Hand-over note: folding camera drone, after the visit to the travel-goods chain

The customer sells to travellers and first-time pilots who want aerial pictures but won't carry a case or register an aircraft. They need a foldable GPS camera quadcopter, 100,000 a year.

What they asked for:
- Take-off mass under 250 g with battery. This is the legal limit.
- Folded, it goes into a bag pocket of 150 x 110 x 60 mm.
- 0.38 h of hover (just under 23 minutes) on one battery. The battery is changed without tools, and a spare charges out of the craft.
- Full throttle lifts at least twice the weight.
- It unfolds by hand with no more than 2 N at the end of an arm, and stays open or shut by itself.
- The camera looks anywhere from the horizon to straight down. It holds the horizon with the craft 20 degrees nose-down or banked 25 degrees. No rotor shake may be visible.
- It holds its place by satellite outdoors, and low over a floor indoors.
- It works with the customer's existing handset, on 2.4 and 5.8 GHz, and records on a microSD card (15 x 11 x 1 mm).
- Beginners hit twigs. The owner must be able to change a damaged propeller with one small screwdriver.
- A hard landing that puts five times the weight on one foot must leave it fit to fly.
- Dry weather, 0 to 40 °C.

Cost: 60 dollars at the factory gate, with one battery and without the handset. The buyer said plainly that a dearer craft goes up against better-known names and loses.

Layout, materials, processes and suppliers are all open.

---

**What 250 g and a bag pocket leave me**

I set the mass budget at 245 g, a weight of 2.40 N, so each rotor carries 0.60 N in hover. Power depends mostly on disc size. With a 130 mm rotor the ideal induced power is 2.6 W each. A 100 mm rotor would need 130/100 = 1.3 times that, and flight time is already tight. I take 130 mm and budget 33 W for the whole craft in hover.

Two 1,900 mAh lithium polymer cells in series hold 7.4 V x 1.9 Ah = 14 Wh. Using 89 % of that gives 14 x 0.89 / 33 = 0.38 h. The cells weigh 73 g and the four motors 31 g, which leaves 141 g for everything else.

The cells are 32 x 66 x 8 mm. Side by side they would make a low body, but 32 mm wider: 129 mm folded instead of 97, and the pocket is 110. So they lie on top of each other in a case 35 mm wide and 19 mm high, in the middle of the body. The flight board sits above on two bridges, the video and radio module below.

**Four arms along two flanks**

Rigid 130 mm propellers are out. On a folded front arm, one would make the package about 185 mm long. Each rotor therefore has two blades on their own pivots, 4.7 mm from the shaft, which fold back and also give way to a twig.

If all arms folded at one height, one would have to lie outside the other's 9 mm beam on each side, and 97 + 18 = 115 mm is too wide. I put the front arms high and the rear arms low. The front pair swings 120 degrees back along the upper flanks, the rear pair forward beneath them. The folded rear blade screws end 28.0 mm above the floor, and the ledge under the front shoulders is at 29.1 mm. The rear arms must fold first, because the front legs sweep through the place where an open rear arm stands.

Open, the motors are 180 mm apart in front, 183 mm behind and 150 mm front to rear, which leaves 20 mm between blade tips. The craft stands on two 32 mm front legs and two small feet under the belly. The legs also hold the antennas, so they have to be plastic.

**A hinge that doesn't depend on tight mouldings**

A root clamped by a screw would be loose or stiff with every few hundredths of a millimetre in the mouldings. Instead a spring in each root pushes a lobed acetal cam onto a nylon ring, with 25 N at 1.85 mm of compression, so an error of 0.2 mm changes the force by only about a tenth. The valleys lie 7 degrees beyond each stop, so the cam keeps pressing the arm home.

The lobes rise 0.9 mm in 25 degrees. Without friction that is 25 x 0.9 / 0.436 = 52 N mm at the start; with greased friction I estimate 90 N mm. Near the crest the spring is 0.65 mm shorter and pushes with 34 N, so the torque may reach 120 N mm, or 120 / 76.5 = 1.6 N at the motor.

The same spring holds the root flat against a 9.6 mm ring in the top shell. Full thrust on the longer rear arm tips it with 1.56 N x (78.5 - 4.8) mm = 115 N mm, against 25 N x 4.8 mm = 120 N mm. The weight of the motor end helps, but the margin is thin: a spring a tenth weak gives only 108 N mm. I still have to set the spring's lower limit, and check the unfolding force again with it. A tubular rivet keeps spring, cam, ring and washer on the arm as one unit. A post from each shell enters the rivet, and one screw joins the posts.

**Rotors**

I buy 1403 outrunners of 2,700 rpm/V, which give 3.5 mN m per ampere. Hover at 9,000 rpm takes 1.6 A in the windings, of which 0.3 A is idling: 1.3 x 3.5 = 4.6 mN m. Full throttle at 14,400 rpm takes 3.8 A, or 12 mN m. The motor gives 11 continuously and 16 at its peak, so full throttle is for bursts. Thrust rises with speed squared, (14,400 / 9,000)² = 2.6 times the weight. Direct drive saves a gear and its noise.

The blades are PA6 with 30 % glass, which fills a 0.8 mm section and keeps its pitch. At full speed a 0.8 g blade with its centre 30 mm out pulls 0.0008 x 0.030 x 1,508² = 55 N. On about 5 mm² at the neck that is 11 MPa. Each blade turns on one cold-headed shoulder screw.

**Keeping the picture still**

Roll and tilt need motors of their own. A third axis for yaw would need another motor and bracket, about 8 g like the tilt motor with its yoke, and 253 g breaks the limit. The craft itself turns in yaw.

The camera rolls 30 degrees each way and tilts from 25 degrees up to 90 down. The motors give 2 mN m continuously and 4 at peak. The camera and yoke are balanced, so the largest load on roll is the drag of the leads, which I estimate at 1.2 mN m at 30 degrees. The camera's leads pass through a hollow pivot on the tilt axis and hang in free loops over the roll motor.

The gimbal rests on four hollow silicone dampers of 0.5 N/mm. With 20 g on them it rings at 50 Hz. The rotors shake at 150 Hz in hover, so 1 / (3² - 1), an eighth, gets through.

**Plastic, and what the moulds ask for**

The 60 dollars settle the airframe. Carbon tubes would be stiff, but each needs a separate hinge end as well as a motor mount, joined by hand. Moulded PC-ABS gives hinge, beam and wire way in one shot, which leaves one glued joint in each arm's structure, at the motor pod, and 100,000 a year pays for the moulds. Most walls are 0.9 to 1.2 mm.

The main body is shaped so that its mould needs no slides: the steel that forms the undersides of the board's bridges comes up through windows in the floor. The top shell needs two slides, for its vents. One cheek cap serves both sides of the gimbal. The heat plate under the video module is blanked from 0.5 mm aluminium.

**Boards and wires**

The flight board carries four sensorless speed controllers, the inertial sensor and the barometer. The compass stands upright in the nose, about 45 mm from the battery's contacts. The satellite patch lies under the front half of the deck, and an optical flow sensor looks down through the belly. Motor wires run through each arm and round its hinge. The video lead has an 8-way plug that fits no other socket on the flight board.

**Assembly and service**

Each arm is built complete with motor, lamp and hinge. The video module, dampers, gimbal, compass, flight board and arms go into the main body, then the top shell, with the button board and receiver already in it, closes with six screws from below. The cheek caps go on after that, because they would cover the way to the nose screws. The belly cover hooks in at the tail and takes two screws; the blades come next and the battery last.

**Check against the note**

- Mass under 250 g: to be tested. My estimates run from 245 to 249 g, so there is almost nothing in hand.
- Folded size: met, about 135 x 97 x 52 mm over grip, blades and screws.
- Hover 0.38 h: to be tested. Fresh cells just reach it on paper, with nothing in hand. At 249 g the rotors need (249 / 245)^1.5 = 1.02 times the power, which leaves about 0.37 h, a miss. So those 4 g must come off the mouldings.
- Twice the weight: met by calculation at 2.6, in bursts.
- Unfolding force, and staying open or shut: to be tested; up to 1.6 N estimated.
- Camera angles: met in travel, 25 up, 90 down, 30 each way; the drag of the leads is to be tested.
- Shake: to be tested.
- Holding place outdoors and indoors: to be tested; both sensors are fitted.
- Radio bands and microSD: met by the bought module. The card, 11 mm wide and 1 mm thick, slides from the front into a holder 11.7 mm wide and 1.5 mm high. The link to the customer's handset is to be tested.
- Battery change: met. It slides out once the latch is pressed, and charges through its own socket. The latch's face and the one it meets on the battery stand nearly upright, leaning 0.1 mm in 0.95. They meet 2.45 mm above the pivot and 9.9 mm ahead of it, so each newton of rearward pull turns the latch shut with 2.45 N mm and open with only 9.9 x 0.1 / 0.95 = 1.0 N mm. A lean of 0.3 mm would turn it open with 3.1 N mm and leave the hold to the spring and friction. As it opens, the latch pushes a battery that has slid back about 0.2 mm home again, which the 0.35 mm of play allows. A battery that slips out in flight drops the craft on whoever is below, so the latch must still pass a drop test before release.
- Propeller change: met, one cross-recessed screw a blade. The screws go in with threadlocker, so I pack each spare blade with a new screw that is already coated.
- Hard landing: to be tested. At 12 N on one leg the arm root leaves its ring and bears on the shells. The stress that 12 x 81.8 = 980 N mm puts on root, shells and hinge screw must be worked out first, as must the belly cover with 12 N on one rear foot.
- 0 to 40 °C: to be tested, with a poor forecast. The flank vents open only 4 x 6.9 x 1.3 = 36 mm², and at full throttle the four speed controllers lose about 4 x 0.64 = 2.6 W. On the flight board's 44 cm² of surface, at 10 W/m² K, that is a rise of some 60 K above air that itself warms inside the shell. So the speed controllers must cut full throttle back when their own thermometers reach 85 °C, though never below what hover and steering take; that cutback isn't in the model yet. A flight at 40 °C has to show how long full throttle then lasts. If that is too short, the board needs a path for its heat, which the model doesn't have. The video module takes 2 W in every flight, so the temperature of its heat plate is to be worked out too. At 0 °C the cells give less, and hover time has to be measured there as well.
- 100,000 a year: not shown yet. The moulded airframe suits it, but the mould cycles and the hours for threading wires and glueing arms have to be added up.
- 60 dollars: not costed. The whole parts list and the assembly need prices before moulds are ordered. Moulded arms, the body mould without slides, the shared cheek cap and the two-axis gimbal serve it.

design.py (build123d, millimetres) builds the pieces and their assembly, and ends with product, the parts list, where each made piece names the folder of its shop programs. Its other words: bodies: what moves as one, the first standing still; joins: how the copies of a body hold; joints: a tree, each at 0 in the pose drawn; after: joints that move first; holds_by: the pair that keeps a setting, or hand, or load; stops: copies that meet at the end of a range; followers: pushed along until they touch; springs: their two ends; cables: drawn only; order: each copy with the way it comes from, and how far; show: about six seconds of the product at work; comes_out: pulls right out; yearly: how many are made in a year; spec: the ratings, loads, sizes and flows of such a product; drives: what moves each axis; tools: tool points with their payload; balances: it walks, flies, swims or balances. Part 1 of 3:

FILE: design.py
"""Folding GPS camera quadcopter: four outrunners on folding arms, a two-axis camera gimbal and a slide-in battery."""
import math
from bisect import bisect
from functools import cache
from itertools import accumulate
from typing import NamedTuple

from build123d import *


# The nose points to -y, and the craft's left side is +x. Outlines are corners (u, v) or (u, v, radius).
WALL, SHELL_WALL = 1.0, 1.2
THIN = 0.9
PLAY, GLUE_PLAY = 0.2, 0.08
DRAFT, CORE_DRAFT = 0.75, 0.65  # degrees
SMALL_SCREW, SMALL_PILOT, SMALL_CLEAR, SMALL_BOSS = 1.4, 1.1, 1.6, 3.1
SHELL_SCREW, SHELL_PILOT, SHELL_CLEAR, SHELL_HEAD = 1.7, 1.3, 1.9, 3.6
MACHINE_SCREW, MACHINE_CLEAR = 1.6, 1.8  # M1.6

# Body
FLANK = 22.2
SHOULDER = 32.3
TAIL = [(FLANK, 50.4, 4), (0, 53.6, 100)]
NOSE = [(0, -80.5, 50), (19.9, -73.2, 4), (22.3, -67.9, 1.5), (SHOULDER, -62.6, 5), (SHOULDER, -21.2, 1)]
WAIST_Y = -11.5
BODY_PLAN = [*NOSE, (FLANK, WAIST_Y), *TAIL]
HULL_PLAN = [(0, -73.5, 60), (14.9, -72.3, 1.6), (15.3, -68.3, 2), (FLANK, -57.5, 6), *TAIL]
DECK_HALF, DECK_FRONT, DECK_BACK, DECK_BOW = 15.3, -65.8, 47.5, 3.6
BROW = (0.6, 0.15)  # the slope of the step in front of the deck, and of the nose below it
DECK_TOP, DECK_EDGE, DECK_CROWN, ROOF_SLOPE = 47.9, 47.2, 167, 0.24
BEVEL_Z, BEVEL_LEAN = 44.2, 0.75
SHELL_DRAFT = 1.5
SEAM_NOSE, LEDGE_TOP, SEAM_REAR = 33.8, 32.2, 19.2
SEAM = [(-95, SEAM_NOSE), (-26, SEAM_NOSE), (-24, LEDGE_TOP), (-5.5, LEDGE_TOP, 3), (-2.3, SEAM_REAR, 3), (70, SEAM_REAR)]
LEDGE_UNDER, LEDGE_BEVEL = 29.1, 1.7
CHIN_SLOPE = [(-82, 34.4), (-66.5, LEDGE_UNDER)]
SKIRT = [*CHIN_SLOPE, (-58, 25, 6), (-40.3, 25, 1), (-38.2, 7)]
BELLY_Z, LIP_Z, CHINE_Z, KEEL = 4.6, 2.2, 7, 18.3
LIP_FRONT, LIP_REAR, BELLY_FRONT, BELLY_END = -38.2, -32, -27, 45
BELLY_HALF = 17.9
BELLY_SEAM = [(LIP_FRONT, CHINE_Z), (-34, CHINE_Z), (-25.5, 11.6), (6, 11.6), (12.5, 3.6)]
VENTS_Y, VENT_Z, VENT_LONG, VENT_HIGH, VENT_BEVEL = (27.1, 35), 42, 6.9, 1.3, 0.25
BELLY_SLOTS = {3.6: (21, 31), 10.8: (15, 25)}  # x: where the slot ends, where its ramp runs out
SLOT_FRONT, SLOT_WIDE, SLOT_LEAN = -20.3, 4.4, 0.4
LIP_RIB = (12.8, 2.6)  # long, high
SCOOP_X, SCOOP_TOP, SCOOP_MOUTH, SCOOP_ROOF = 16, 9.9, (-33.6, 11.9), (-19, 4.5)
FOOT_X, FOOT_WIDE = 15.7, 3.7
FOOT_ROOT, FOOT_TIP = (29.5, 41.8), (34.6, 40.6)
FLOW_Y, FLOW_HOLE = 30.6, 4.2
LUG_PLAN = [(FLANK - 2, 15.8), (32.4, 25, 2), (32.4, 40, 2), (FLANK - 2, 47.4)]
LUG_UNDER, LUG_TOP = 5.7, 8.8
LUG_ROOF = (24.4, 22.2)  # at the flank, at the outer edge
NOSE_SCREW = (17.9, -69.7)
INSERT_X, INSERT_Z, INSERT_R, INSERT_WIDEST, INSERT_BACK = (21, 32.1), (31.5, 42), 2.2, -62.8, -58
INSERT_FACE, INSERT_TURN, INSERT_DISC, HATCH = (26.3, -66.5, 36.75), 25, 8.6, 1.5
INSERT_TAB = (23.3, 26.8)
BUTTON_Y, BUTTON_SIZE, BUTTON_R, BUTTON_PROUD, BUTTON_STROKE = 34.6, (12.2, 6.8), 2.2, 0.5, 0.25
BUTTON_LIFT = 0.25  # free under the roof, so that no tolerance holds the switch down
BUTTON_FLANGE = DECK_TOP - SHELL_WALL - 0.16 - BUTTON_LIFT
LIGHTS_X, LIGHTS_Y, LIGHT_D = (-5.1, -1.7, 1.7, 5.1), 27.5, 1.2

# Battery bay, latch and boards
FLOOR_UNDER, FLOOR_TOP, FLOOR_FRONT = 12.6, 13.6, -37.3
FLOOR_WAYS = [(19.4, -32.5, 2.4, 5), (20.02, 8, 1.5, 7)]  # x, y, width, length
BAY_HALF, BAY_WALL, BAY_FRONT, BAY_END, BAY_TOP = 17.7, 1.5, -27.1, BELLY_END, 34.9
NICHE_HALF, NICHE_FRONT = 7.2, -32.1
BRIDGES_Y, BRIDGE_WIDE = (-19, 34), 6
PACK_HALF, PACK_FRONT, PACK_UNDER, PACK_TOP = 17.5, -27, 14.6, 33.6
PACK_SPLIT = (PACK_UNDER + PACK_TOP) / 2
PACK_PLAN = [(PACK_HALF, PACK_FRONT, 1.5), (PACK_HALF, 50.9, 1.5), (0, 53.4, 100)]
PACK_WALL, PACK_TRAVEL = 1.0, 82
PACK_BEVEL, SILL_KEYS = 1.4, (8, 13)  # upside down, the pack is lifted by the keys on the sill and meets the bevels of the mouth
GRIP_HALF, GRIP_END, GRIP_LIP = 10, 57.5, 2
CELL, CELL_Y = (32, 66, 8), 14.5  # the case leaves the two cells 1 to swell
GUARD_Y, SOCKET_HALF, SOCKET_TOP, LEAD_IN = -21, 6, 30.8, 0.4
BLADES_X, CONTACT_Z = (-4.2, -1.4, 1.4, 4.2), (25.5, 29.5)
LATCH_AT, LATCH_PIN, LATCH_HALF, LATCH_TAB, LATCH_SWING = (42.5, 11.2), 2.0, 4, 9.1, 8
CATCH_Y, CATCH_GAP, CATCH_LEAN, CRADLE_HALF = 32.6, 0.35, 0.1, 6.3  # nearly upright, so that a pull on the battery turns the latch shut
LATCH_SPRING_Y, LATCH_SPRING = 38.6, dict(wire=0.5, outer=3.4, active_coils=5, free_length=6.6, fitted_length=4.8)  # 9 N, which is 3.6 N at the tab
LATCH_SEAT = BELLY_Z + SHELL_WALL
BELLY_SCREWS = [(s * max(BELLY_SLOTS), -18) for s in (1, -1)]  # sunk in the outer vent slots
TAIL_FLOOR, TONGUE_X, TONGUE_LONG, BELLY_SWING = BELLY_Z + 1.3, 12, 2, 10  # the belly cover hooks over the floor of the tail
FLIGHT_Z, FLIGHT_T, FLIGHT_HALF, FLIGHT_Y, FLIGHT_SCREW_X = 37.2, 1.0, 15.5, (-33, 38), 12
BOARD_T = 0.8
KEY_BOARD_Z, KEY_BOARD, KEY_BOARD_Y, KEY_SCREW = 42, (28, 16), 31.5, (11, BUTTON_Y)
SWITCH_HIGH = 1.5
GPS_Z, GPS_Y, GPS_SCREW_X, GPS_PATCH = 41.6, -23, 11.5, (18, 18, 2)
VIDEO_Z, VIDEO_SIZE, VIDEO_Y = 9.2, (28, 60), -7
VIDEO_FRONT, ANTENNA_SOCKET_X, IMAGE_SOCKET_X = VIDEO_Y - VIDEO_SIZE[1] / 2, 12.4, -6
VIDEO_SCREWS = [(7.2, -13.6), (-7.2, -13.6), (0, 11)]
HEAT_Z, HEAT_T, HEAT_SIZE, HEAT_Y = 7.0, 0.5, (27, 48), -3
FLOW_Z = 8.0
COMPASS_BOARD, COMPASS_Y, COMPASS_Z = (14, 8), -74.5, 32.9  # upright in the nose, 45 from the battery's blades and 60 from the nearest bridge


# Arms: x along the arm from its pivot, y toward the side that is outside when folded, z from the underside
class Arm(NamedTuple):
    name: str
    pivot: tuple  # of the left arm
    sweep: float  # of the left arm, from +x
    reach: float  # pivot to motor
    root: float  # height of the root
    slot: float  # height of the wire slot's roof
    top: tuple  # height at the inner and the outer face
    step: tuple  # where the root ends, at the inner and the outer face
    seam: float  # where the pod begins, at the outer face
    rim: float  # height of the pod's rim
    foot: float  # how far the leg or foot hangs down
    foot_x: float  # its place beyond the motor


FRONT = Arm("front", (26.2, -33, LEDGE_TOP + PLAY), -30, 76.5, 8.6, 6.2, (11.2, 9.2), (21.6, 12.6), 55.4, 8.8, LEDGE_TOP + PLAY, 5.3)
REAR = Arm("rear", (26.2, 31.2, LUG_TOP + PLAY), 30, 78.5, 9.4, 6.5, (11.5, 10.3), (16.5, 11.5), 59.9, 8.1, 4.4, 1.5)
FOLD = 120.4  # until the pod lies on the flank
INNER, OUTER, SEAM_SLANT, BAND = -3.6, 5.4, 3.2, 3
BARREL_R, HUB_R, ROOT_STEP = 5.1, 3.9, 0.35
SLOT_FLOOR, SLOT_END = 3.25, 9.5  # the wire slot
POD_R = 8.7
POD_Y = INNER + POD_R
POD_FLOOR, SPIGOT, TENON = 1.2, 7, 10
LEG_TOP, LEG_TIP = (7.4, 11.6), (5.8, 9.4)
HEEL_TOP, HEEL_TIP = (11, 10.6), (9, 6.4)
LEG_BLEND, LEG_SEAM = 0.9, (2.1, 0.12)  # the seam down each side: from the leg's inboard face, and its depth
LENS, LENS_SUNK = (6.8, 3.6), 1.3
LAMP_BOARD, LAMP_AT = (7, 3.6), (1.2, 3.9)
POST_D, SOCKET_DEEP = 3.8, 0.6
SLEEVE, SLEEVE_AT = (4.6, 2.3, 5), ((INNER + OUTER) / 2, 3.45)  # outside, bore and length, as stretched over the leads; y and z

# Hinges. A tubular rivet is the pin: it keeps the shim, the spring, the cam and the detent ring on the arm, preloaded, as one unit
RIVET_D, RIVET_WALL, RIVET_HEAD, RIVET_FLARE, RIVET_FLOAT, PIN_PLAY = 4, 0.25, 6, 0.6, 0.15, 0.06
PIN_BORE, PIN_POST, POSTS_MEET = RIVET_D + PIN_PLAY, RIVET_D - 2 * RIVET_WALL - 0.05, 3.5  # a post of each shell reaches into the rivet
SHIM_D, THRUST_D, RING_SUNK, HINGE_SCREW_LONG = 10, 9.6, 0.9, 10
CAM_GATE = 3.45  # the flat that keeps the gate's scar off the recess
CAM_D, CAM_T, KEY_WIDE, KEY_PLAY, CAM_KEYS, RING_KEYS = 7.4, 0.8, 1.8, 0.1, 8.4, 9.2  # the keys' sizes are over both tips
LOBE_HIGH, LOBE_FLANK, LOBE_CREST = 0.9, 25, 0.8  # the flank is a helix over that many degrees, 36 degrees steep
BIAS = 7  # degrees that each valley lies beyond its stop, of which play takes 2: the cam stays on the flank and presses the arm home
LOBE_TOP = FOLD / 2 + BIAS - LOBE_FLANK  # degrees
RING_FACE, CAM_LIFT = CAM_T - RING_SUNK - PLAY, LOBE_HIGH * BIAS / LOBE_FLANK
CAM_FACE = RING_FACE + LOBE_HIGH + CAM_LIFT
CAM_SPARE = 0.35  # free over the cam's back while it rides on the ring's crests
CAM_ROOF = RING_FACE + 2 * LOBE_HIGH + CAM_T + CAM_SPARE
# 25 N: 0.09 N m to fold on greased flanks, and the root stays flat on its shim up to 1.8 N of thrust
FOLD_SPRING = dict(wire=0.8, outer=5.8, active_coils=2.5, free_length=7.25, fitted_length=5.4)
SPRING_ROOF = CAM_FACE + CAM_T + FOLD_SPRING["fitted_length"]

# Motors and blades: z from the motor's seat, or from the bell's top
BELL_D, BELL_Z, BELL_TOP, BELL_GAP = 17.2, 3.0, 9.1, 0.4
MOTOR_SCREW_Y, MOTOR_SHAFT, STATOR_D, STATOR_Z = 5, 2, 14, (3, 6)
MOTOR_BEARINGS_Z, BELL_BRIDGE = (1.2, 4.2), 7.2
BLADE_PIVOT, BLADE_HUB_D, BLADE_HUB_HIGH, BLADE_BORE = 4.7, 4.9, 3.45, 2.85
SHOULDER_D, SHOULDER_LONG, SCREW_HEAD_D, SCREW_HEAD_T, SCREW_THREAD, RUN_OUT = 2.7, 3.6, 5.0, 0.8, 2.4, 0.4
BLADE_ROWS = [  # radius, leading edge y and z, trailing edge y and z, thickness
    (6.2, 1.6, 2.3, -1.6, 1.5, 1.3), (9, 3.2, 2.7, -3.2, 1.25, 1.15), (12, 5.3, 3.0, -7.3, 0.1, 1.0), (14.5, 6.3, 3.15, -9.3, -1.1, 0.95),
    (20, 6.8, 3.2, -9.1, -1.2, 0.9), (30, 6.6, 3.2, -7.9, -0.4, 0.85), (42, 5.7, 3.3, -6.2, 0.8, 0.8), (54, 4.3, 3.4, -4.6, 2.0, 0.8),
    (61, 3.0, 3.55, -3.7, 2.8, 0.8), (64.3, 2.1, 3.6, -3.2, 3.15, 0.8), (65, 0.7, 3.55, -1.9, 3.3, 0.8)]
BLADE_SECTION = {0: 0.82, 0.2: 0.98, 0.45: 1, 0.7: 1, 0.9: 0.97, 1: 0.8}  # share of the thickness, along the chord from the trailing edge

# Gimbal: from the point where the roll and tilt axes cross
GIMBAL = (0, -63.3, 18)
HEAD_HALF, HEAD_HIGH, HEAD_R, HEAD_FRONT, HEAD_SPLIT, HEAD_BACK = 9.7, 17.4, 4.2, -9.3, 3.4, 7.6
LENS_D = 8.2
CHEEK_R, CHEEK_IN, CHEEK_OUT, CAP_T = 8.3, 10.1, 16.2, 1.15
BRIDGE_FRONT, YOKE_BACK = 9.9, 18
YOKE_PROFILE = [(-CHEEK_R, -CHEEK_R, CHEEK_R), (YOKE_BACK, -CHEEK_R, 4), (YOKE_BACK, CHEEK_R, 4), (-CHEEK_R, CHEEK_R, CHEEK_R)]
PANCAKE_D, PANCAKE_LONG, PANCAKE_HUB, HUB_D, HUB_FLATS = 12, 4.8, 4.6, 4, 3.2
EAR_AT, EAR_Z = (8.3, 3.8), (2.6, 3.4)  # the gimbal motor's two ears
IDLER_BEARING = (4, 7, 2.5)  # MR74
TRUNNION_IN, YOKE_CABLE, CABLE_NOTCH = 6.7, (8.5, 2), 3.2
HUB_SCREW, HUB_BOSS = 3, 6  # the yoke screw's place from the roll motor's face, and the boss that it bears on
IDLER_BORE, IDLER_SLIT, CAMERA_PAD = 2.1, 1, (10, 7)
DAMPERS = [(9.5, -68.3, 36), (14.5, -33.3, FLOOR_TOP)]  # x, y, the face that it stands on
DAMPER_D, DAMPER_HIGH, DAMPER_NECK, DAMPER_KNOB, DAMPER_WALL, DAMPER_EAR = 6.4, 3.5, 4.6, 5.4, 0.5, 3.4
CARRIER_Y = GIMBAL[1] + YOKE_BACK + PLAY + PANCAKE_LONG + PLAY
CARRIER_TOP = DAMPERS[0][2] + DAMPER_HIGH + WALL
CARRIER_FRONT = DAMPERS[0][1] - DAMPER_EAR + 2
GIMBAL_BOARD, GIMBAL_BOARD_Y, GIMBAL_BOARD_Z, GIMBAL_SCREWS = (27, 28), -54, CARRIER_TOP + 1.2, [(10.5, -62), (-10.5, -43)]

SIDE = Plane.YZ  # outlines in (y, z), levels along x
END = Plane(origin=(0, 0, 0), x_dir=(1, 0, 0), z_dir=(0, -1, 0))  # outlines in (x, z), levels along -y


def slope(degrees):
    return math.tan(math.radians(degrees))


def outline(corners, inset=0.0):
    """The closed wire through corners with their radii, moved inward by inset."""
    if sum(a[0] * b[1] - b[0] * a[1] for a, b in zip(corners, corners[1:] + corners[:1])) < 0:
        corners = corners[::-1]
    spots, bends = [Vector(c[0], c[1]) for c in corners], []
    for k, (spot, corner) in enumerate(zip(spots, corners)):
        come, go = (spot - spots[k - 1]).normalized(), (spots[(k + 1) % len(spots)] - spot).normalized()
        turn = math.atan2(come.cross(go).Z, come.dot(go))
        spot += Vector(-come.Y - go.Y, come.X + go.X) * (inset / (1 + come.dot(go)))
        radius = max(corner[2] - inset * math.copysign(1, turn), 0.2) if len(corner) > 2 else 0
        run = radius * math.tan(abs(turn) / 2)
        bends.append((spot - come * run, radius and spot + (go - come).normalized() * radius * (1 / math.cos(turn / 2) - 1), spot + go * run))
    edges = []
    for (start, middle, end), following in zip(bends, bends[1:] + bends[:1]):
        if isinstance(middle, Vector):
            edges.append(Edge.make_three_point_arc(start, middle, end))
        if (following[0] - end).length > 1e-6:
            edges.append(Edge.make_line(end, following[0]))
    return Wire(edges)


def through(sections, on=Plane.XY):
    """The ruled solid through sections (corners, level, inset)."""
    return Solid.make_loft([outline(corners, inset).moved(on.location * Pos(0, 0, level)) for corners, level, inset in sections], ruled=True)


def stack(corners, levels, on=Plane.XY):
    """One outline, lofted through levels (level, inset)."""
    return through([(corners, level, inset) for level, inset in levels], on)


def prism(corners, start, end, draft=0.0, inset=0.0, on=Plane.XY):
    """An outline extruded from start to end, narrowing by draft."""
    if draft:
        return stack(corners, [(start, inset), (end, inset + abs(end - start) * slope(draft))], on)
    return Solid.extrude(Face(outline(corners, inset).moved(on.location * Pos(0, 0, start))), on.z_dir * (end - start))


def oblong(u0, u1, v0, v1, radius=0):
    return [(u, v, radius) if radius else (u, v) for u, v in ((u0, v0), (u1, v0), (u1, v1), (u0, v1))]


def centred(size, at=(0, 0), radius=0):
    return oblong(at[0] - size[0] / 2, at[0] + size[0] / 2, at[1] - size[1] / 2, at[1] + size[1] / 2, radius)


def block(x0, x1, y0, y1, z0, z1, draft=0.0, radius=0):
    return prism(oblong(x0, x1, y0, y1, radius), z0, z1, draft)


def peg(u, v, d, start, end, draft=0.0, on=Plane.XY):
    """A round pin, d across at start and narrowing by draft toward end."""
    long = abs(end - start)
    base = Plane(on.from_local_coords((u, v, start)), on.x_dir, on.z_dir * math.copysign(1, end - start))
    return Solid.make_cone(d / 2, d / 2 - long * slope(draft), long, base) if draft else Solid.make_cylinder(d / 2, long, base)


def pilot(u, v, d, mouth, end, on=Plane.XY):
    """The cored hole for a thread-forming screw."""
    return peg(u, v, d + 0.03, mouth, end, CORE_DRAFT, on)


def turned(profile):
    """A profile (r, z) revolved about z."""
    return Solid.revolve(Face(outline(profile).moved(END.location)), 360, Axis.Z)


def whole(half):
    """An outline from its half at x >= 0."""
    return [*half, *((-c[0], *c[1:]) for c in reversed(half) if c[0])]


def pair(*shapes):
    return [*shapes, *(shape.mirror(Plane.YZ) for shape in shapes)]


def beside(line, far):
    """All of the body's width on one side of a line (y, z), as far as the height far."""
    return prism([*line, (line[-1][0], far), (line[0][0], far)], -60, 60, on=SIDE)


def cut(*shapes):
    add(list(shapes), mode=Mode.SUBTRACT)


def keep(shape):
    add(shape, mode=Mode.INTERSECT)


def common(first, *others):
    for other in others:
        first = first.intersect(other).solids()[0]
    return first


def less(first, *others):
    return max(first.cut(*others).solids(), key=lambda solid: solid.volume)


def joined(first, *others):
    return first.fuse(*others).solids()[0]


def hand(arm, side):
    """1 for the arms that are as drawn (rear left, front right), -1 for their mirror images."""
    return side if arm is REAR else -side


def arm_place(arm, side=1):
    x, y, z = arm.pivot
    return Location((side * x, y, z), (0, 0, arm.sweep if side > 0 else 180 - arm.sweep))


def stop_y(arm, x):
    """Where the open left arm's outer face lies at x."""
    return arm.pivot[1] + (x - arm.pivot[0]) * slope(arm.sweep) + math.copysign(OUTER + 0.01, arm.sweep) / math.cos(math.radians(arm.sweep))


def flank_x(z):
    return FLANK - (z - SEAM_REAR) * slope(SHELL_DRAFT)


def thrust_face(arm):
    return arm.pivot[2] + arm.root + PLAY


def keys(over, start, end, play=0.0):
    """Two opposite keys along x, with round tips."""
    return common(peg(0, 0, over + play, start, end), block(-over, over, -(KEY_WIDE + play) / 2, (KEY_WIDE + play) / 2, start, end))


# ---------------------------------------------------------------- body shells


def deck_contour(drop):
    """The roof's outline that far below the deck's edge."""
    side, front = drop / ROOF_SLOPE, min(drop, 1) / BROW[0] + max(drop - 1, 0) / BROW[1]
    half, bow = DECK_HALF + side, DECK_BOW * (DECK_HALF + side) / DECK_HALF
    nose = DECK_FRONT - DECK_BOW - front
    return whole([(0, nose, 2.2 * half), (half, nose + bow, 3.6 + min(side, front)), (half, DECK_BACK + side, 4 + side), (0, DECK_BACK + side + bow / 2, 3 * half)])


@cache
def upper_skin(wall=0.0):
    """The top shell's outside; with wall, what lies that far inside it."""
    low, bevel, top = SEAM_REAR - 6 * wall, BEVEL_Z - 0.35 * wall, DECK_TOP + 0.1
    inset = lambda z: wall + FLANK - flank_x(z)
    sides = stack(whole(BODY_PLAN), [(low, inset(low)), (bevel, inset(bevel)), (top, inset(bevel) + (top - bevel) * BEVEL_LEAN)])
    roof = through([(deck_contour(6), 0, 0), *((deck_contour(drop), DECK_EDGE - drop - wall, 0.25 * wall) for drop in (6, 1, -0.8))])
    crown = Solid.make_cylinder(DECK_CROWN - wall, 200, Plane((0, -100, DECK_TOP - DECK_CROWN), (0, 0, -1), (0, 1, 0)))
    return common(sides, roof, crown)


def upper_lug(wall=0.0):
    """The roof over the left rear arm's root."""
    (high, low), x0, x1 = LUG_ROOF, LUG_PLAN[0][0], LUG_PLAN[1][0]
    fall = (high - low) / (x1 - FLANK)
    roof = [(x0 - 3, 0), (x1 + 2, 0), (x1 + 2, low - 2 * fall - wall), (x0 - 3, high + (FLANK - x0 + 3) * fall - wall)]
    plan = [(x0 - 2 * wall, LUG_PLAN[0][1] - 1.6 * wall), *LUG_PLAN[1:3], (x0 - 2 * wall, LUG_PLAN[3][1] + 1.24 * wall)]
    lug = common(prism(plan, SEAM_REAR - 2 * wall, high + 3, SHELL_DRAFT, wall), prism(roof, -60, 0, on=END))
    if wall:
        return lug
    return lug.chamfer(0.7, None, [e for e in lug.faces().sort_by(Axis.Z)[-1].edges() if e.center().X > FLANK])


def arm_pocket(grow=0.0):
    """What the left front arm sweeps out of the top shell's shoulder. Its front leans, so that the arm bears close under the roof."""
    x0, x1 = FLANK - 2.2, SHOULDER + 400 * grow + 3
    plan = lambda lean: [(x0, stop_y(FRONT, x0) - lean), (x1, stop_y(FRONT, x1) - lean), (x1, WAIST_Y - 0.2), (x0, WAIST_Y - 0.2)]
    return through([(plan(0.35), LEDGE_TOP - 1, -0.04 - grow), (plan(0), thrust_face(FRONT) + grow, 0.09 - grow)])


def front_stop(start, end, draft, x0=FLANK + 1):
    """The rib that the open left front arm bears on."""
    x1 = SHOULDER
    return prism([(x0, stop_y(FRONT, x0) + 0.2), (x1, stop_y(FRONT, x1) + 0.2), (x1, stop_y(FRONT, x1) - 1.9), (x0, stop_y(FRONT, x0) - 1.9)], start, end, draft)


def insert_skin(inset=0.0, low=INSERT_Z[0], high=INSERT_Z[1]):
    """The left nose insert, whose outer corners fall away toward its back."""
    (x0, x1), r, lean = INSERT_X, INSERT_R, slope(DRAFT) * (INSERT_BACK - INSERT_WIDEST)
    x1 += 0.4 if inset < 0 else 0  # its seat opens outward, so that the shells end in no feather edge
    section = lambda x, outer: [(x0, low, r), (x, low, outer), (x, high, outer), (x0, high, r)]
    return through([(section(x1 - 2 * lean, 2 * r), -INSERT_BACK + inset, inset), (section(x1, r), -INSERT_WIDEST, inset + lean), (section(x1, r), 74, inset + 3 * lean)], END)


def insert_jamb(start, end, draft):
    """The rib along the left nose insert's inner side."""
    return block(INSERT_X[0] - 1.2, INSERT_X[0] + 0.5, -71.5, -66.4, start, end, draft)


def bay_mouth(grow=0.0):
    return prism(whole([(BAY_HALF + 0.3, FLOOR_TOP), (BAY_HALF + 0.1, PACK_TOP - PACK_BEVEL), (BAY_HALF - PACK_BEVEL - 0.2, PACK_TOP + 0.3)]), -BAY_END, -80, inset=-grow, on=END)


def vents():
    face = flank_x(VENT_Z)
    levels = [(FLANK - 2.2, 0), (face - VENT_BEVEL, 0), (face + 0.1, -VENT_BEVEL - 0.1), (FLANK + 40, -VENT_BEVEL - 0.1)]
    return [stack(centred((VENT_LONG, VENT_HIGH), (y, VENT_Z), 0.5), levels, SIDE) for y in VENTS_Y]


def hanging_boss(x, y, d, low, hole, deep):
    """A screw boss from the top shell's roof down to low."""
    return less(common(peg(x, y, d, low, DECK_TOP, -CORE_DRAFT), upper_skin(WALL / 2)), pilot(x, y, hole, low, low + deep))


def make_top_shell():
    with BuildPart() as part:
        add([upper_skin(), *pair(upper_lug())])
        cut(upper_skin(SHELL_WALL), *pair(upper_lug(SHELL_WALL)))
        cut(beside(SEAM, 0), bay_mouth())
        add(pair(common(insert_jamb(SEAM_NOSE + 0.05, DECK_TOP, -CORE_DRAFT), upper_skin(WALL / 2))))
        add(pair(common(front_stop(SEAM_NOSE + 0.05, DECK_TOP, -CORE_DRAFT), upper_skin(WALL / 2))))
        cut(*pair(arm_pocket(), insert_skin(-0.05, low=SEAM_NOSE - 8), *vents()))
        # the flank runs on under the shoulder, beside the folded arm
        x = flank_x(LEDGE_TOP) - 0.1
        add(pair(common(block(x - SHELL_WALL, x, NOSE[-1][1] - 1, WAIST_Y + 0.5, LEDGE_TOP, DECK_TOP, -CORE_DRAFT), upper_skin(0.15))))
        # hinge posts, each inside the thrust ring that its arm is sprung against
        for arm, room in ((FRONT, upper_skin(WALL / 2)), (REAR, upper_lug(WALL / 2))):
            x, y, z = arm.pivot
            face, tip = thrust_face(arm), z + POSTS_MEET
            to_stop = [(x + 2.6, y - 3.6), (x, y - 4.2), *((u, stop_y(arm, u) - 0.6) for u in (x, SHOULDER)), (SHOULDER, y + 6)]
            tie = prism([(x + 3.4, y + 3), *(to_stop if arm is FRONT else [(x + 3.4, y - 3), (SHOULDER, y - 3), (SHOULDER, y + 3)])], face + 0.1, face + 5, -DRAFT)
            ring = less(joined(peg(x, y, THRUST_D, face, face + 6, -DRAFT), tie), peg(x, y, THRUST_D - 2.2, face, face + 6, DRAFT))
            webs = [prism(centred(size, (x, y)), face + 0.7, face + 5, -DRAFT) for size in ((THRUST_D - 1, 1), (1, THRUST_D - 1))]
            post = joined(peg(x, y, PIN_POST, face, tip, 0.5), common(peg(x, y, PIN_POST, face, face + 5, -0.5), room))
            lead_in = Pos(x, y, tip) * turned([(PIN_POST / 2 - 0.35, 0), (PIN_POST, 0), (PIN_POST, PIN_POST / 2 + 0.35)])
            add(pair(common(joined(ring, *webs), room), less(post, lead_in, pilot(x, y, SMALL_PILOT, tip, tip + 5.1))))
        # bosses for the nose screws, the receiver and the button board
        x, y = NOSE_SCREW
        tie = common(prism([(x - 0.9, y - 1.1), (x + 0.6, y - 4), (x + 4, y - 2), (x + 1.2, y + 0.7)], SEAM_NOSE + 0.1, DECK_TOP, -DRAFT), upper_skin(WALL / 2))
        add(pair(hanging_boss(x, y, POST_D - 0.2, SEAM_NOSE - SOCKET_DEEP, SHELL_PILOT, 4.6), less(tie, peg(x, y, 2, SEAM_NOSE, DECK_TOP))))
        add(pair(hanging_boss(GPS_SCREW_X, GPS_Y, SMALL_BOSS, GPS_Z + BOARD_T, SMALL_PILOT, 3.9)))
        add(pair(hanging_boss(*KEY_SCREW, SMALL_BOSS, KEY_BOARD_Z + BOARD_T, SMALL_PILOT, 3.7)))
        cut(prism(centred(BUTTON_SIZE, (0, BUTTON_Y), BUTTON_R), DECK_TOP - 2, DECK_TOP + 1, inset=-0.15))
        cut(*(peg(x, LIGHTS_Y, LIGHT_D + 0.1, DECK_TOP - 2, DECK_TOP + 1) for x in LIGHTS_X))
    return part.part


@cache
def keel(wall=0.0):
    """The underside's chamfered section, which drops to a lip behind the camera."""
    section = lambda z: whole([(KEEL, z), (KEEL + 2 * (FLANK - KEEL), 2 * CHINE_Z - z), (KEEL + 2 * (FLANK - KEEL), 45)])
    return through([(section(z), -y, wall) for y, z in ((-90, LIP_Z), (LIP_REAR, LIP_Z), (BELLY_FRONT, BELLY_Z), (60, BELLY_Z))], END)


@cache
def hull(wall=0.0):
    lean = slope(DRAFT)
    return common(stack(whole(HULL_PLAN), [(z, wall + (SEAM_REAR - z) * lean) for z in (1, 40)]), keel(wall))


@cache
def ledge(wall=0.0):
    """The tray under the nose and the shoulders."""
    plan, flush = whole([*NOSE, (FLANK - 2, WAIST_Y + 2)]), FLANK - flank_x(SEAM_NOSE) + 1.15 * wall
    levels = [(LEDGE_UNDER + 1.3 * wall, flush + LEDGE_BEVEL - 0.6 * wall), (LEDGE_UNDER + LEDGE_BEVEL + 0.4 * wall, flush + 0.04), (SEAM_NOSE + 3, flush - 0.04)]
    (y0, z0), (y1, z1) = CHIN_SLOPE
    return less(stack(plan, levels), beside([(y0, z0 + wall), (2 * y1 - y0, 2 * z1 - z0 + wall)], 0))


def belly_room(gap=0.0):
    """What the belly cover takes out of the hull."""
    under_seam = beside([(-60, CHINE_Z + gap), *((y, z + gap) for y, z in BELLY_SEAM[1:])], -5)
    return joined(under_seam, block(-BELLY_HALF - gap, BELLY_HALF + gap, 0, BELLY_END + gap, -5, FLOOR_UNDER - 2))


def under_chin(grow=0.0):
    """The opening for the camera, as seen from the side."""
    return beside([(y + grow, z + grow, *r) for y, z, *r in [(-120, SKIRT[0][1]), *SKIRT, (LIP_FRONT + 0.01, -4)]], -5)


def cheek_relief():
    """Room under the nose for the left cheek as the camera rolls."""
    return prism([(13, 25), (17, 25), (17, 27.8), (13, 32.8)], -GIMBAL[1] - 0.3, -GIMBAL[1] + 7, on=END)


def front_pocket(grow=0.0):
    x0, x1 = FLANK - 2, 60
    return prism([(x0, stop_y(FRONT, x0)), (x1, stop_y(FRONT, x1)), (x1, WAIST_Y), (x0, WAIST_Y)], LEDGE_TOP - grow, 40, inset=-grow)


def bay_plan(grow):
    return whole([(NICHE_HALF + grow, NICHE_FRONT - grow), (NICHE_HALF + grow, BAY_FRONT - grow), (BAY_HALF + grow, BAY_FRONT - grow), (BAY_HALF + grow, BAY_END + 3 * (not grow))])


def bridge_windows():
    """The steel that forms each bridge's underside comes up through the floor."""
    return [prism(centred((2 * BAY_HALF + 0.95, BRIDGE_WIDE + 0.85), (0, y)), BELLY_Z - 1, BAY_TOP - WALL, 0.55) for y in BRIDGES_Y]


def gutters(wall=WALL):
    """The wire channels beside the battery bay and the hollow of the tail, open from above."""
    half = BAY_HALF + BAY_WALL - (WALL - wall)
    sides = prism(whole([(half + 0.2, 0), (half + 0.2, BELLY_END - 0.1)]), 0, FLOOR_TOP + 1, CORE_DRAFT)
    return less(common(hull(wall + 0.3), block(-30, 30, BELLY_SEAM[-1][0] + wall, 60, 0, FLOOR_TOP + 0.5)), sides)


def latch_notch():
    return block(-LATCH_TAB - PLAY, LATCH_TAB + PLAY, BELLY_END - 1, 70, 0, 6.5)


def rear_stop():
    """The cored wedge behind the left rear arm's root."""
    x0, x1 = FLANK - 2, 30
    wedge = prism([(x0, stop_y(REAR, x0)), (x1, stop_y(REAR, x1)), (x1, 41.2), (x0, 47.1)], LUG_TOP - 0.1, SEAM_REAR, DRAFT)
    core = prism([(FLANK + 0.1, 36.8, 0.3), (27.9, 40.1, 0.3), (FLANK + 0.1, 43.7, 0.3)], SEAM_REAR + 1, LUG_TOP, DRAFT)
    return less(wedge, core, hull(WALL))


def screw_hole(x, y, d, top, end):
    """The counterbored hole for a screw into the top shell, from below a face at top."""
    seat = top - SOCKET_DEEP - WALL
    return [peg(x, y, d, seat, end, 0.5), peg(x, y, SHELL_HEAD, seat, top - 8, -0.5)]


def ring_socket(arm, grow=0.0):
    """The keyed seat of the left arm's detent ring, round the post that the rivet goes over."""
    floor = -PLAY - RING_SUNK
    socket = joined(peg(0, 0, CAM_D + KEY_PLAY + grow, floor - grow / 2, 0), Rot(0, 0, 90) * keys(RING_KEYS, floor - grow / 2, 0, KEY_PLAY + grow))
    return arm_place(arm) * socket


def hinge_post(arm):
    r, floor = PIN_POST / 2, -PLAY - RING_SUNK
    top = r - (POSTS_MEET - floor) * slope(0.5)
    return arm_place(arm) * turned([(0, floor), (r + 0.4, floor), (r, floor + 0.4), (top, POSTS_MEET - 0.3), (top - 0.2, POSTS_MEET), (0, POSTS_MEET)])


def damper_ear(low, high):
    x, y, _ = DAMPERS[0]
    return block(x - DAMPER_EAR, 20, -80, y + DAMPER_EAR, low, high, radius=1.5)


def damper_hole():
    """Through a wall on z = 0, with a lead-in for the damper's knob."""
    r = (DAMPER_NECK + 0.05) / 2
    return turned([(0, 0), (r + 0.15, 0), (r, 0.3), (r, WALL), (0, WALL)])


def make_main_body():
    with BuildPart() as part:
        add(less(hull(), under_chin(), belly_room(0.05)))
        add(ledge())
        cut(less(ledge(WALL), hull()))
        inside = stack(whole(HULL_PLAN), [(0, 1.2), (FLOOR_TOP - 0.5, 1.36), (41, 1.0)])
        cut(less(inside, block(-30, 30, FLOOR_FRONT, 60, FLOOR_UNDER, FLOOR_TOP), block(-30, 30, BELLY_SEAM[-1][0] - 1, 60, -1, FLOOR_UNDER)))
        cut(gutters(), prism(oblong(-BELLY_HALF - 0.15, BELLY_HALF + 0.15, 0, BELLY_END + 0.2), 0, FLOOR_UNDER, CORE_DRAFT), latch_notch())
        cut(beside(SEAM, 50), bay_mouth())
        add(pair(less(common(block(*SILL_KEYS, BAY_END, 60, FLOOR_TOP - 0.5, PACK_UNDER - 0.15, DRAFT), hull(0.03)), hull(WALL + 0.15))))
        # front hinge pockets, with a stop and a pad in each ledge
        x, y, _ = FRONT.pivot
        add(pair(common(front_stop(LEDGE_UNDER, SEAM_NOSE, CORE_DRAFT, FLANK - 0.7), ledge(WALL / 2))))
        cut(*pair(front_pocket()))
        x0, x1 = FLANK - 0.7, SHOULDER - 1
        pad = prism([(x0, stop_y(FRONT, x0) - 1), (x1, stop_y(FRONT, x1) - 1), (x1, y + 5.6), (x0, y + 5.6)], LEDGE_UNDER + 1, LEDGE_TOP, DRAFT)
        add(pair(common(pad, ledge(WALL / 2))))
        # rear lugs, each with the stop of the open arm
        lug = stack(LUG_PLAN, [(LUG_UNDER, 1.3), (LUG_UNDER + 1.3, 0.03), (LUG_TOP, 0)])
        cut(*pair(prism([(FLANK - 2, 22.5), (FLANK + 1, 22.5), (FLANK + 1, stop_y(REAR, FLANK + 1) + 0.4), (FLANK - 2, stop_y(REAR, FLANK - 2) + 0.4)], LUG_TOP, 25, -DRAFT)))
        add(pair(less(lug, hull(WALL / 2))))
        add(pair(rear_stop()))
        # in each ledge and lug, the seat of the detent ring and a hollow post
        for arm in (FRONT, REAR):
            x, y, z = arm.pivot
            cut(*pair(ring_socket(arm)))
            add(pair(hinge_post(arm)))
            cut(*pair(*screw_hole(x, y, SMALL_CLEAR, z - PLAY, z + POSTS_MEET)))
        # nose screws, and the seats of the nose inserts
        x, y = NOSE_SCREW
        add(pair(less(common(peg(x, y, POST_D + 2.6, LEDGE_UNDER, SEAM_NOSE, DRAFT), ledge(WALL / 2)), inside)))
        cut(*pair(peg(x, y, POST_D + 0.1, SEAM_NOSE - SOCKET_DEEP, SEAM_NOSE + 1), *screw_hole(x, y, SHELL_CLEAR, SEAM_NOSE, SEAM_NOSE), insert_skin(-0.05, high=SEAM_NOSE + 8)))
        for y0, top in ((INSERT_BACK - 2.5, INSERT_Z[0] - 0.05), (INSERT_BACK + 0.05, INSERT_Z[0] + 1)):
            add(pair(block(*INSERT_TAB, y0, y0 + 1.4, LEDGE_UNDER + 0.5, top)))
        cut(*pair(cheek_relief()))
        # the slot that the compass board stands in
        half = COMPASS_BOARD[0] / 2 + 0.1
        add(less(common(block(-half - WALL, half + WALL, -80, COMPASS_Y + 2, LEDGE_UNDER, SEAM_NOSE), ledge(WALL / 2)), hull(WALL / 2)))
        cut(block(-half, half, COMPASS_Y - 0.1, COMPASS_Y + BOARD_T + 0.1, COMPASS_Z, SEAM_NOSE + 1))
        # ears and holes for the gimbal's dampers
        x, y, z = DAMPERS[0]
        upstand = common(less(hull(0.1), inside), block(x - DAMPER_EAR - 0.1, 20, -80, y + DAMPER_EAR + 0.1, SEAM_NOSE - 1, z - 0.1, DRAFT))
        add(pair(upstand, common(damper_ear(z - WALL, z), hull(0.5))))
        cut(*pair(*(Pos(x, y, z) * Rot(180, 0, 0) * damper_hole() for x, y, z in DAMPERS)))
        # battery bay, with two bridges that carry the flight board
        add(less(prism(bay_plan(BAY_WALL), FLOOR_TOP - 0.1, BAY_TOP, 0.5), prism(bay_plan(0), FLOOR_TOP - 1, BAY_TOP + 1, -0.5)))
        for y in BRIDGES_Y:
            add(prism(centred((2 * BAY_HALF + 1.4, BRIDGE_WIDE), (0, y)), BAY_TOP - WALL, BAY_TOP))
            add(pair(peg(FLIGHT_SCREW_X, y, SMALL_BOSS + 0.2, BAY_TOP - 0.1, FLIGHT_Z, DRAFT)))
            cut(*pair(peg(FLIGHT_SCREW_X, y, SMALL_PILOT, BAY_TOP - 2, FLIGHT_Z)))
        cut(*bridge_windows())
        # the floor: vents, cable ways, bosses for the video board, ribs on the latch's pins
        cut(*pair(*(block(2.5, 9.5, y, y + 3, FLOOR_UNDER - 1, FLOOR_TOP + 1, radius=1) for y in (-9, -3, 3, 15, 21))))
        for x, y, wide, long in FLOOR_WAYS:
            cut(*pair(prism(centred((wide, long), (x, y), 0.5), FLOOR_UNDER - 0.1, FLOOR_TOP + 0.1)))
        for x, y in VIDEO_SCREWS:
            add(peg(x, y, SMALL_BOSS + 0.1, FLOOR_UNDER + 0.1, VIDEO_Z + BOARD_T, DRAFT))
            cut(peg(x, y, SMALL_PILOT, VIDEO_Z, FLOOR_TOP + 1))
        y, z = LATCH_AT
        add(pair(block(LATCH_HALF + PLAY, CRADLE_HALF, y - 1, y + 1, z + LATCH_PIN / 2 + 0.1, FLOOR_UNDER + 0.1)))
    return part.part


def scoop(wall=0.0):
    """The recess in the belly's left side, between two ramps."""
    plan = lambda x, ends: oblong(x - 1.05 * wall, FLANK + 5, ends[0] - 1.5 * wall, ends[1] + 1.1 * wall, 1 + wall)
    return through([(plan(SCOOP_X - 0.6, SCOOP_MOUTH), 1 + 0.4 * wall, 0), (plan(SCOOP_X + 0.3, SCOOP_ROOF), SCOOP_TOP + wall, 0)])


def belly_feet(wall=0.0):
    half = FOOT_WIDE / 2
    ends = ((FOOT_ROOT, BELLY_Z + 0.2 + 2 * wall, 0), (FOOT_TIP, 1.4 * wall, 0.3))
    return pair(through([(oblong(FOOT_X - half + slim, FOOT_X + half - slim, *span, 0.6 + wall / 2), z, wall) for span, z, slim in ends]))


def under_seat(grow=0.0):
    """The room for the left belly screw's head."""
    x, y = BELLY_SCREWS[0]
    return prism(centred((SLOT_WIDE - 2 * SLOT_LEAN + 0.1, 6), (x, SLOT_FRONT + SLOT_LEAN + 2.95), 0.4), 0, HEAT_Z - WALL + grow, inset=-grow)

def make_belly_cover():
    floor = BELLY_Z + SHELL_WALL
    with BuildPart() as part:
        add(common(hull(), belly_room(), block(-30, 30, LIP_FRONT, 60, 0, 20)))
        cut(*pair(scoop()))
        cut(less(common(hull(SHELL_WALL), block(-30, 30, LIP_FRONT + 1.2, 60, 0, 20)), *pair(scoop(WALL))))
        cut(common(keel(1.5), block(-FLANK + 1.3, FLANK - 1.3, LIP_FRONT - 1, LIP_FRONT + 2, 0, 20)))
        add(belly_feet())
        cut(*belly_feet(WALL))
        for x, (end, run_out) in BELLY_SLOTS.items():
            x0, x1 = x - SLOT_WIDE / 2, x + SLOT_WIDE / 2
            add(pair(prism([(end, floor - 0.1), (run_out, floor - 0.1), (run_out, floor), (end, floor + 0.9)], x0 - 0.8, x1 + 0.8, on=SIDE)))
            slot = stack(oblong(x0, x1, SLOT_FRONT, end + 0.6, 0.8), [(BELLY_Z - 1, -SLOT_LEAN), (floor, SLOT_LEAN), (floor + 2, SLOT_LEAN + 0.04)])
            cut(*pair(slot, prism([(end - 1, 0), (run_out, 0), (run_out, BELLY_Z), (end - 1, BELLY_Z + 1)], x0 + 0.5, x1 - 0.5, on=SIDE)))
        add(block(-LIP_RIB[0] / 2, LIP_RIB[0] / 2, LIP_FRONT, LIP_FRONT + 1.2, LIP_Z + 0.5, LIP_Z + LIP_RIB[1]))
        cut(prism(centred((15.4, 2.6), (0, 40.5), 1.2), 0, BELLY_Z + 0.1))
        # collar for the flow sensor, cup for the latch spring with a rib out to the tongues, cradles for the latch, screw seats, tongues
        add([peg(0, FLOW_Y, 7, floor - 0.1, FLOW_Z), peg(0, LATCH_SPRING_Y, LATCH_SPRING["outer"] + 2.3, floor - 0.1, FLOW_Z)])
        add(block(-TONGUE_X, TONGUE_X, LATCH_SPRING_Y - 0.6, LATCH_SPRING_Y + 0.4, floor - 0.1, FLOW_Z, CORE_DRAFT))
        cut(peg(0, FLOW_Y, FLOW_HOLE, 0, FLOW_Z), peg(0, FLOW_Y, 5.1, BELLY_Z + WALL, FLOW_Z), peg(0, LATCH_SPRING_Y, LATCH_SPRING["outer"] + 0.4, LATCH_SEAT, FLOW_Z))
        y, z = LATCH_AT
        cradle = block(LATCH_HALF + PLAY, CRADLE_HALF, y - 2.45, y + 2.45, floor - 0.1, z + 0.8, DRAFT)
        add(pair(less(cradle, prism(centred((LATCH_PIN + PLAY, 6 + PLAY), (y, z + 3 - LATCH_PIN / 2), LATCH_PIN / 2 + 0.09), 0, 10, on=SIDE))))
        x, y = BELLY_SCREWS[0]
        add(pair(less(block(x - 3, SCOOP_X, SLOT_FRONT - 0.8, y + 2.1, floor - 0.1, HEAT_Z), scoop(WALL / 2))))
        cut(*pair(under_seat(), peg(x, y, MACHINE_CLEAR, 0, HEAT_Z)))
        end, hook = BELLY_END, TAIL_FLOOR + 0.05
        fin = [(end - 7, floor - 0.1), (end, floor - 0.1), (end, hook), (end + TONGUE_LONG, hook), (end + TONGUE_LONG, hook + 1.6), (end - 3, FLOOR_UNDER), (end - 6, FLOOR_UNDER)]
        add(pair(common(prism(fin, TONGUE_X - 1, TONGUE_X + 1, on=SIDE), block(TONGUE_X - 0.7, TONGUE_X + 0.7, 0, 60, BELLY_Z, FLOOR_TOP, CORE_DRAFT))))
    return part.part


def insert_face(sunk=0.0):
    """The plane of the left nose insert's face; its z points outward."""
    turn = math.radians(INSERT_TURN)
    return Plane(INSERT_FACE, (math.cos(turn), math.sin(turn), 0), (math.sin(turn), -math.cos(turn), 0)).offset(-sunk)


def insert_hollow(grow=0.0):
    (x0, x1), (z0, z1) = INSERT_X, INSERT_Z
    section = [(x0, z0, INSERT_R), (x1 - 0.15, z0, 2 * INSERT_R), (x1 - 0.15, z1, 2 * INSERT_R), (x0, z1, INSERT_R)]
    return less(prism(section, -INSERT_BACK - 1, 74, DRAFT, 1.1 - grow, END), prism(centred((40, 40)), 0, 20, on=insert_face(1.5 - grow)))


def make_nose_insert_left():
    face, r = insert_face(), INSERT_DISC / 2
    with BuildPart() as part:
        add(insert_skin())
        split(bisect_by=face, keep=Keep.BOTTOM)
        chamfer(part.faces().sort_by(Axis.Y)[0].edges(), 0.5)
        cut(insert_hollow())
        add(block(*INSERT_TAB, INSERT_BACK - WALL, INSERT_BACK, LEDGE_UNDER + WALL + 0.4, INSERT_Z[0] + 0.5))
        cut(face.location * turned([(0, -0.3), (r - 0.3, -0.3), (r + 0.1, 0.1), (0, 0.1)]))
        for turn in (45, -45):
            for k in range(-2, 3):
                half = math.sqrt((r - 0.4) ** 2 - (k * HATCH) ** 2) - 0.15
                groove = prism(whole([(0, -0.45 - turn / 4500), (0.2, -0.25)]), -half, half, on=SIDE)
                cut(face.location * Rot(0, 0, turn) * Pos(0, k * HATCH, 0) * groove)
    return part.part


def make_nose_insert_right():
    return mirror(make_nose_insert_left(), Plane.YZ)


def make_power_button():
    plan, top = centred(BUTTON_SIZE, (0, BUTTON_Y), BUTTON_R), DECK_TOP + BUTTON_PROUD
    with BuildPart() as part:
        add(stack(plan, [(BUTTON_FLANGE, 0), (top - 0.3, 0), (top, 0.3)]))
        add(prism(plan, BUTTON_FLANGE - THIN, BUTTON_FLANGE, inset=-1))
        cut(prism(plan, BUTTON_FLANGE - 2, top - SHELL_WALL, inset=SHELL_WALL))
        add(peg(0, BUTTON_Y, 2.1, top - 0.5, KEY_BOARD_Z + BOARD_T + SWITCH_HIGH, DRAFT))  # stands on the switch
    return part.part


def make_light_guide():
    top, board = DECK_TOP - SHELL_WALL - 0.16, KEY_BOARD_Z + BOARD_T
    with BuildPart() as part:
        add(block(-7.6, 7.6, LIGHTS_Y - 0.9, LIGHTS_Y + 0.9, top - 1.8, top))
        add(pair(block(6.5, 7.6, LIGHTS_Y - 0.9, LIGHTS_Y + 0.9, board, top - 1)))
        add([peg(x, LIGHTS_Y, LIGHT_D, top - 1, DECK_TOP - 0.05) for x in LIGHTS_X])
    return part.part


# ---------------------------------------------------------------- arms


def seam_x(arm, y):
    return arm.seam + SEAM_SLANT * (OUTER - y) / (OUTER - INNER)


def past_seam(arm, shift=0.0):
    return prism([(seam_x(arm, -15) + shift, -15), (120, -15), (120, 25), (seam_x(arm, 25) + shift, 25)], -6, 20, DRAFT, -0.1)


def top_z(arm, y):
    return arm.top[0] + (arm.top[1] - arm.top[0]) * (y - INNER) / (OUTER - INNER)


def beam_section(arm, bevel=0.4):
    """The arm's section (y, z)."""
    y0, y1 = INNER + arm.top[0] * slope(DRAFT), OUTER - arm.top[1] * slope(DRAFT)
    if not bevel:
        return [(INNER, 0, 1.3), (OUTER, 0, 1.3), (y1, top_z(arm, y1), 1.3), (y0, top_z(arm, y0), 1.3)]
    return [(INNER + bevel, 0), (OUTER - bevel, 0), (OUTER, bevel), (y1, top_z(arm, y1), bevel), (y0, top_z(arm, y0), bevel), (INNER, bevel)]


def over_root(arm, level, shift=0.0, rise=9):
    """All above level at the root, ending in the ramp up to the arm's back; with a rise downward, all below it."""
    foot = lambda y: arm.step[0] + shift + (arm.step[1] - arm.step[0]) * (y - INNER) / (OUTER - INNER)
    plan = lambda run: [(-20, -8), (foot(-8) + run, -8), (foot(8) + run, 8), (-20, 8)]
    return through([(plan(0), level, 0), (plan(abs(rise)), level + rise, 0)])


def arm_tunnel(arm, end=90):
    """The wire way along the arm."""
    inset = lambda x: WALL + 0.05 + (arm.seam + SEAM_SLANT - x) * slope(0.5)
    tube = stack(beam_section(arm, 0), [(x, inset(x)) for x in (HUB_R + 1.5, end)], SIDE)
    return less(tube, over_root(arm, arm.slot, -1.2))


def wire_slot(arm, reach=6.0):
    return less(prism(oblong(-8, SLOT_END, SLOT_FLOOR, arm.slot, 0.6), 0, reach, -0.5, on=END), peg(0, 0, 2 * HUB_R, 0, 20))


def hinge_bore(arm):
    """From below: the recess that guides and keys the cam, the spring's pocket, and the journal, with their lead-ins."""
    cam, spring, pin, room = (CAM_D + KEY_PLAY) / 2, FOLD_SPRING["outer"] / 2 + 0.05, PIN_BORE / 2, CAM_ROOF
    bore = turned([(0, 0), (cam + 0.55, 0), (cam + 0.02, ROOT_STEP + 0.2), (cam, room), (spring + 0.25, room), (spring + 0.05, room + 0.2), (spring, SPRING_ROOF),
                   (pin, SPRING_ROOF), (pin, arm.root - 0.2), (pin + 0.2, arm.root), (0, arm.root)])
    return [bore, Rot(0, 0, FOLD / 2) * keys(CAM_KEYS, 0, room, KEY_PLAY)]


def flatted(d, flats, start, end):
    return common(peg(0, 0, d, start, end), block(-d, d, -flats / 2, flats / 2, min(start, end) - 1, max(start, end) + 1))


def make_arm(arm):
    with BuildPart() as part:
        add(prism(beam_section(arm), 3, 70, on=SIDE))
        add(peg(0, 0, 2 * BARREL_R, 0, arm.root + 1, DRAFT))
        add(prism([(1, 0.15 - BARREL_R), (7, INNER + 0.5), (3.2, OUTER - 0.06), (0, BARREL_R - 0.1)], 0, arm.root + 1, DRAFT))
        cut(over_root(arm, arm.root), over_root(arm, ROOT_STEP, rise=-1), past_seam(arm))
        cut(arm_tunnel(arm), wire_slot(arm))
        cut(prism([(6.4, INNER + 1.3, 0.3), (arm.step[0] - 2.6, INNER + 1.3, 0.3), (arm.step[1] - 1.6, OUTER - 1.3, 0.3)], arm.slot + WALL + 0.2, arm.root + 1))
        cut(*hinge_bore(arm))
    return part.part


def pod_plan(arm):
    x, blend = arm.reach, 50
    run = POD_R * slope(blend / 2)
    return [(arm.seam - 6, INNER), (x + POD_R, INNER, POD_R), (x + POD_R, POD_Y + POD_R, POD_R), (x - run, POD_Y + POD_R, POD_R),
            (x - run - (POD_Y + POD_R - OUTER) / slope(blend), OUTER, 9), (arm.seam - 6, OUTER)]


def motor_seat(arm):
    return arm.rim + BELL_GAP - BELL_Z


def pod_skin(arm, wall=0.0):
    """The pod's outside, whose neck falls from the arm's back to the rim under the bell."""
    x, high = arm.reach, arm.top[0] + 0.3
    sides = stack(pod_plan(arm), [(-1, wall), (13, wall + 14 * slope(DRAFT))] if wall else [(0, 0.4), (0.4, 0), (13, 12.6 * slope(DRAFT))])
    back = prism([(INNER - 1, -2), (20, -2), (20, top_z(arm, OUTER) - wall), (OUTER, top_z(arm, OUTER) - wall), (INNER - 1, top_z(arm, INNER - 1) - wall)], 0, 100, on=SIDE)
    ramp = prism([(0, -3), (100, -3), (100, arm.rim - wall), (x - 6.5, arm.rim - wall, 6), (x - 14.5, high - wall, 10), (0, high - wall)], -20, 20, on=END)
    return common(sides, back, ramp)


def spigot(arm, wall=0.0):
    gap = lambda x: WALL + 0.1 + (arm.seam + SEAM_SLANT - x) * slope(0.5) + wall
    return stack(beam_section(arm, 0), [(arm.seam - SPIGOT, gap(arm.seam - SPIGOT) + 0.2), *((x, gap(x)) for x in (arm.seam - SPIGOT + 0.6, arm.seam + SEAM_SLANT + 2))], SIDE)


def spigot_channel(arm, grow=0.0):
    y0, y1 = INNER + 2.4, OUTER - 2.4
    section = [(y0 - 0.1, -1), (y1 + 0.1, -1), (y1, top_z(arm, y1) - 2.35), (y0, top_z(arm, y0) - 2.35)]
    return prism(section, arm.seam - SPIGOT - 1, arm.seam + SEAM_SLANT + 3, inset=-grow, on=SIDE)


def leg_section(size, x):
    """A leg's section about x: flat behind, bowed in front, with chamfered sides."""
    long, wide = size[0] / 2, size[1] / 2
    half = [(long + 0.5, 0, 9), (long - 0.9, wide, 1.1), (1.3 - long, wide, 1.1), (-long, wide - 1.3, 1.1)]
    return [(x + u, POD_Y + v, r) for u, v, r in [*half, *((u, -v, r) for u, v, r in reversed(half[1:]))]]


def post_tip(arm):
    return LENS_SUNK + 2 * WALL - arm.foot


def make_pod(arm):
    x, seat, foot = arm.reach, motor_seat(arm), arm.reach + arm.foot_x
    with BuildPart() as part:
        add(common(pod_skin(arm), past_seam(arm, 0.05)))
        if arm is FRONT:  # the ledge that the leg stands under
            add(stack(leg_section(LEG_TOP, foot), [(0, 0), (2.6, 0.04), (3.4, 0.9)]))
        band = less(past_seam(arm, -1), past_seam(arm, BAND), prism(beam_section(arm), 0, 100, inset=0.1, on=SIDE))
        cut(common(band, block(0, 100, -10, 20, 0.6, 20)))
        add(spigot(arm))
        cup = peg(x, POD_Y, 2 * POD_R + 2.6, seat - POD_FLOOR, 14, -DRAFT)
        cut(less(common(pod_skin(arm, WALL), past_seam(arm, 1.2)), cup), spigot_channel(arm))
        cut(common(prism(pod_plan(arm), -1, WALL, DRAFT, WALL - 0.06), past_seam(arm, -1)))
        cut(peg(x, POD_Y, 2 * POD_R + 0.5, arm.rim, 14), peg(x, POD_Y, 2 * POD_R - 2.4, seat, 14, -DRAFT))
        # motor screws, wire window, and the post that the leg's screw goes into
        cut(*(peg(x, POD_Y + s * MOTOR_SCREW_Y, MACHINE_CLEAR, seat - 2, seat) for s in (1, -1)), block(x - 7.2, x - 3.8, POD_Y - 2, POD_Y + 2, seat - 2, seat + 1, radius=1))
        add(less(peg(foot, POD_Y, SMALL_BOSS - 0.1, post_tip(arm), seat - 0.5, -CORE_DRAFT), pilot(foot, POD_Y, SMALL_PILOT, post_tip(arm), post_tip(arm) + 4)))
        if arm is FRONT:  # a rib that the leg's inboard wall stands under, and a tenon that bears on both its walls
            heel = foot - LEG_TOP[0] / 2
            add([block(foot, x + POD_R - 0.7, POD_Y - 1.6, POD_Y + 1.6, WALL + 0.1, seat - 0.5, -DRAFT), block(heel - 0.5, heel + THIN, POD_Y - 2.8, POD_Y + 1.9, WALL, seat - 0.5, -DRAFT)])
            web = block(heel, foot + LEG_TOP[0], POD_Y - THIN / 2, POD_Y + THIN / 2, -TENON, seat - 0.5, -CORE_DRAFT)
            add([common(web, leg_skin(arm, THIN + 0.05, WALL + 0.5, -TENON)), common(web, block(heel, foot, 0, 10, WALL, seat))])
    return part.part


def lens_turn(arm):
    return 90 if arm is FRONT else 0


def leg_skin(arm, wall=0.0, top=0.0, low=None):
    x, low = arm.reach + arm.foot_x, -arm.foot if low is None else low
    sizes = (LEG_TOP, LEG_TIP) if arm is FRONT else (HEEL_TOP, HEEL_TIP)
    size = lambda z: tuple(a + (b - a) * min(z, 0.3) / -arm.foot for a, b in zip(*sizes))
    section = lambda z: leg_section(size(z), x) if arm is FRONT else centred(size(z), (x, POD_Y), 1.6)
    tip = [(section(low), low, wall)] if wall else [(section(low), low, 0.4), (section(low + 0.4), low + 0.4, 0)]
    return through([*tip, (section(top), top, wall)])


def leg_blend(arm):
    """The hollow curve in which the leg or foot runs out into the cover."""
    x = arm.reach + arm.foot_x
    section = leg_section(LEG_TOP, x) if arm is FRONT else centred(HEEL_TOP, (x, POD_Y), 1.6)
    return stack(section, [(-LEG_BLEND * down, -LEG_BLEND * out) for down, out in ((1.6, -0.25), (0.5, 0.1), (0.15, 0.45), (-0.05, 1))])


def leg_seams():
    (back, deep), x = LEG_SEAM, FRONT.reach + FRONT.foot_x
    notch = lambda size, s: [(x - size[0] / 2 + back + u, POD_Y + s * (size[1] / 2 + v)) for u, v in ((0, -deep), (3 * deep, deep), (-3 * deep, deep))]
    return [through([(notch(LEG_TIP, s), -FRONT.foot, 0), (notch(LEG_TOP, s), -LEG_BLEND, 0)]) for s in (1, -1)]
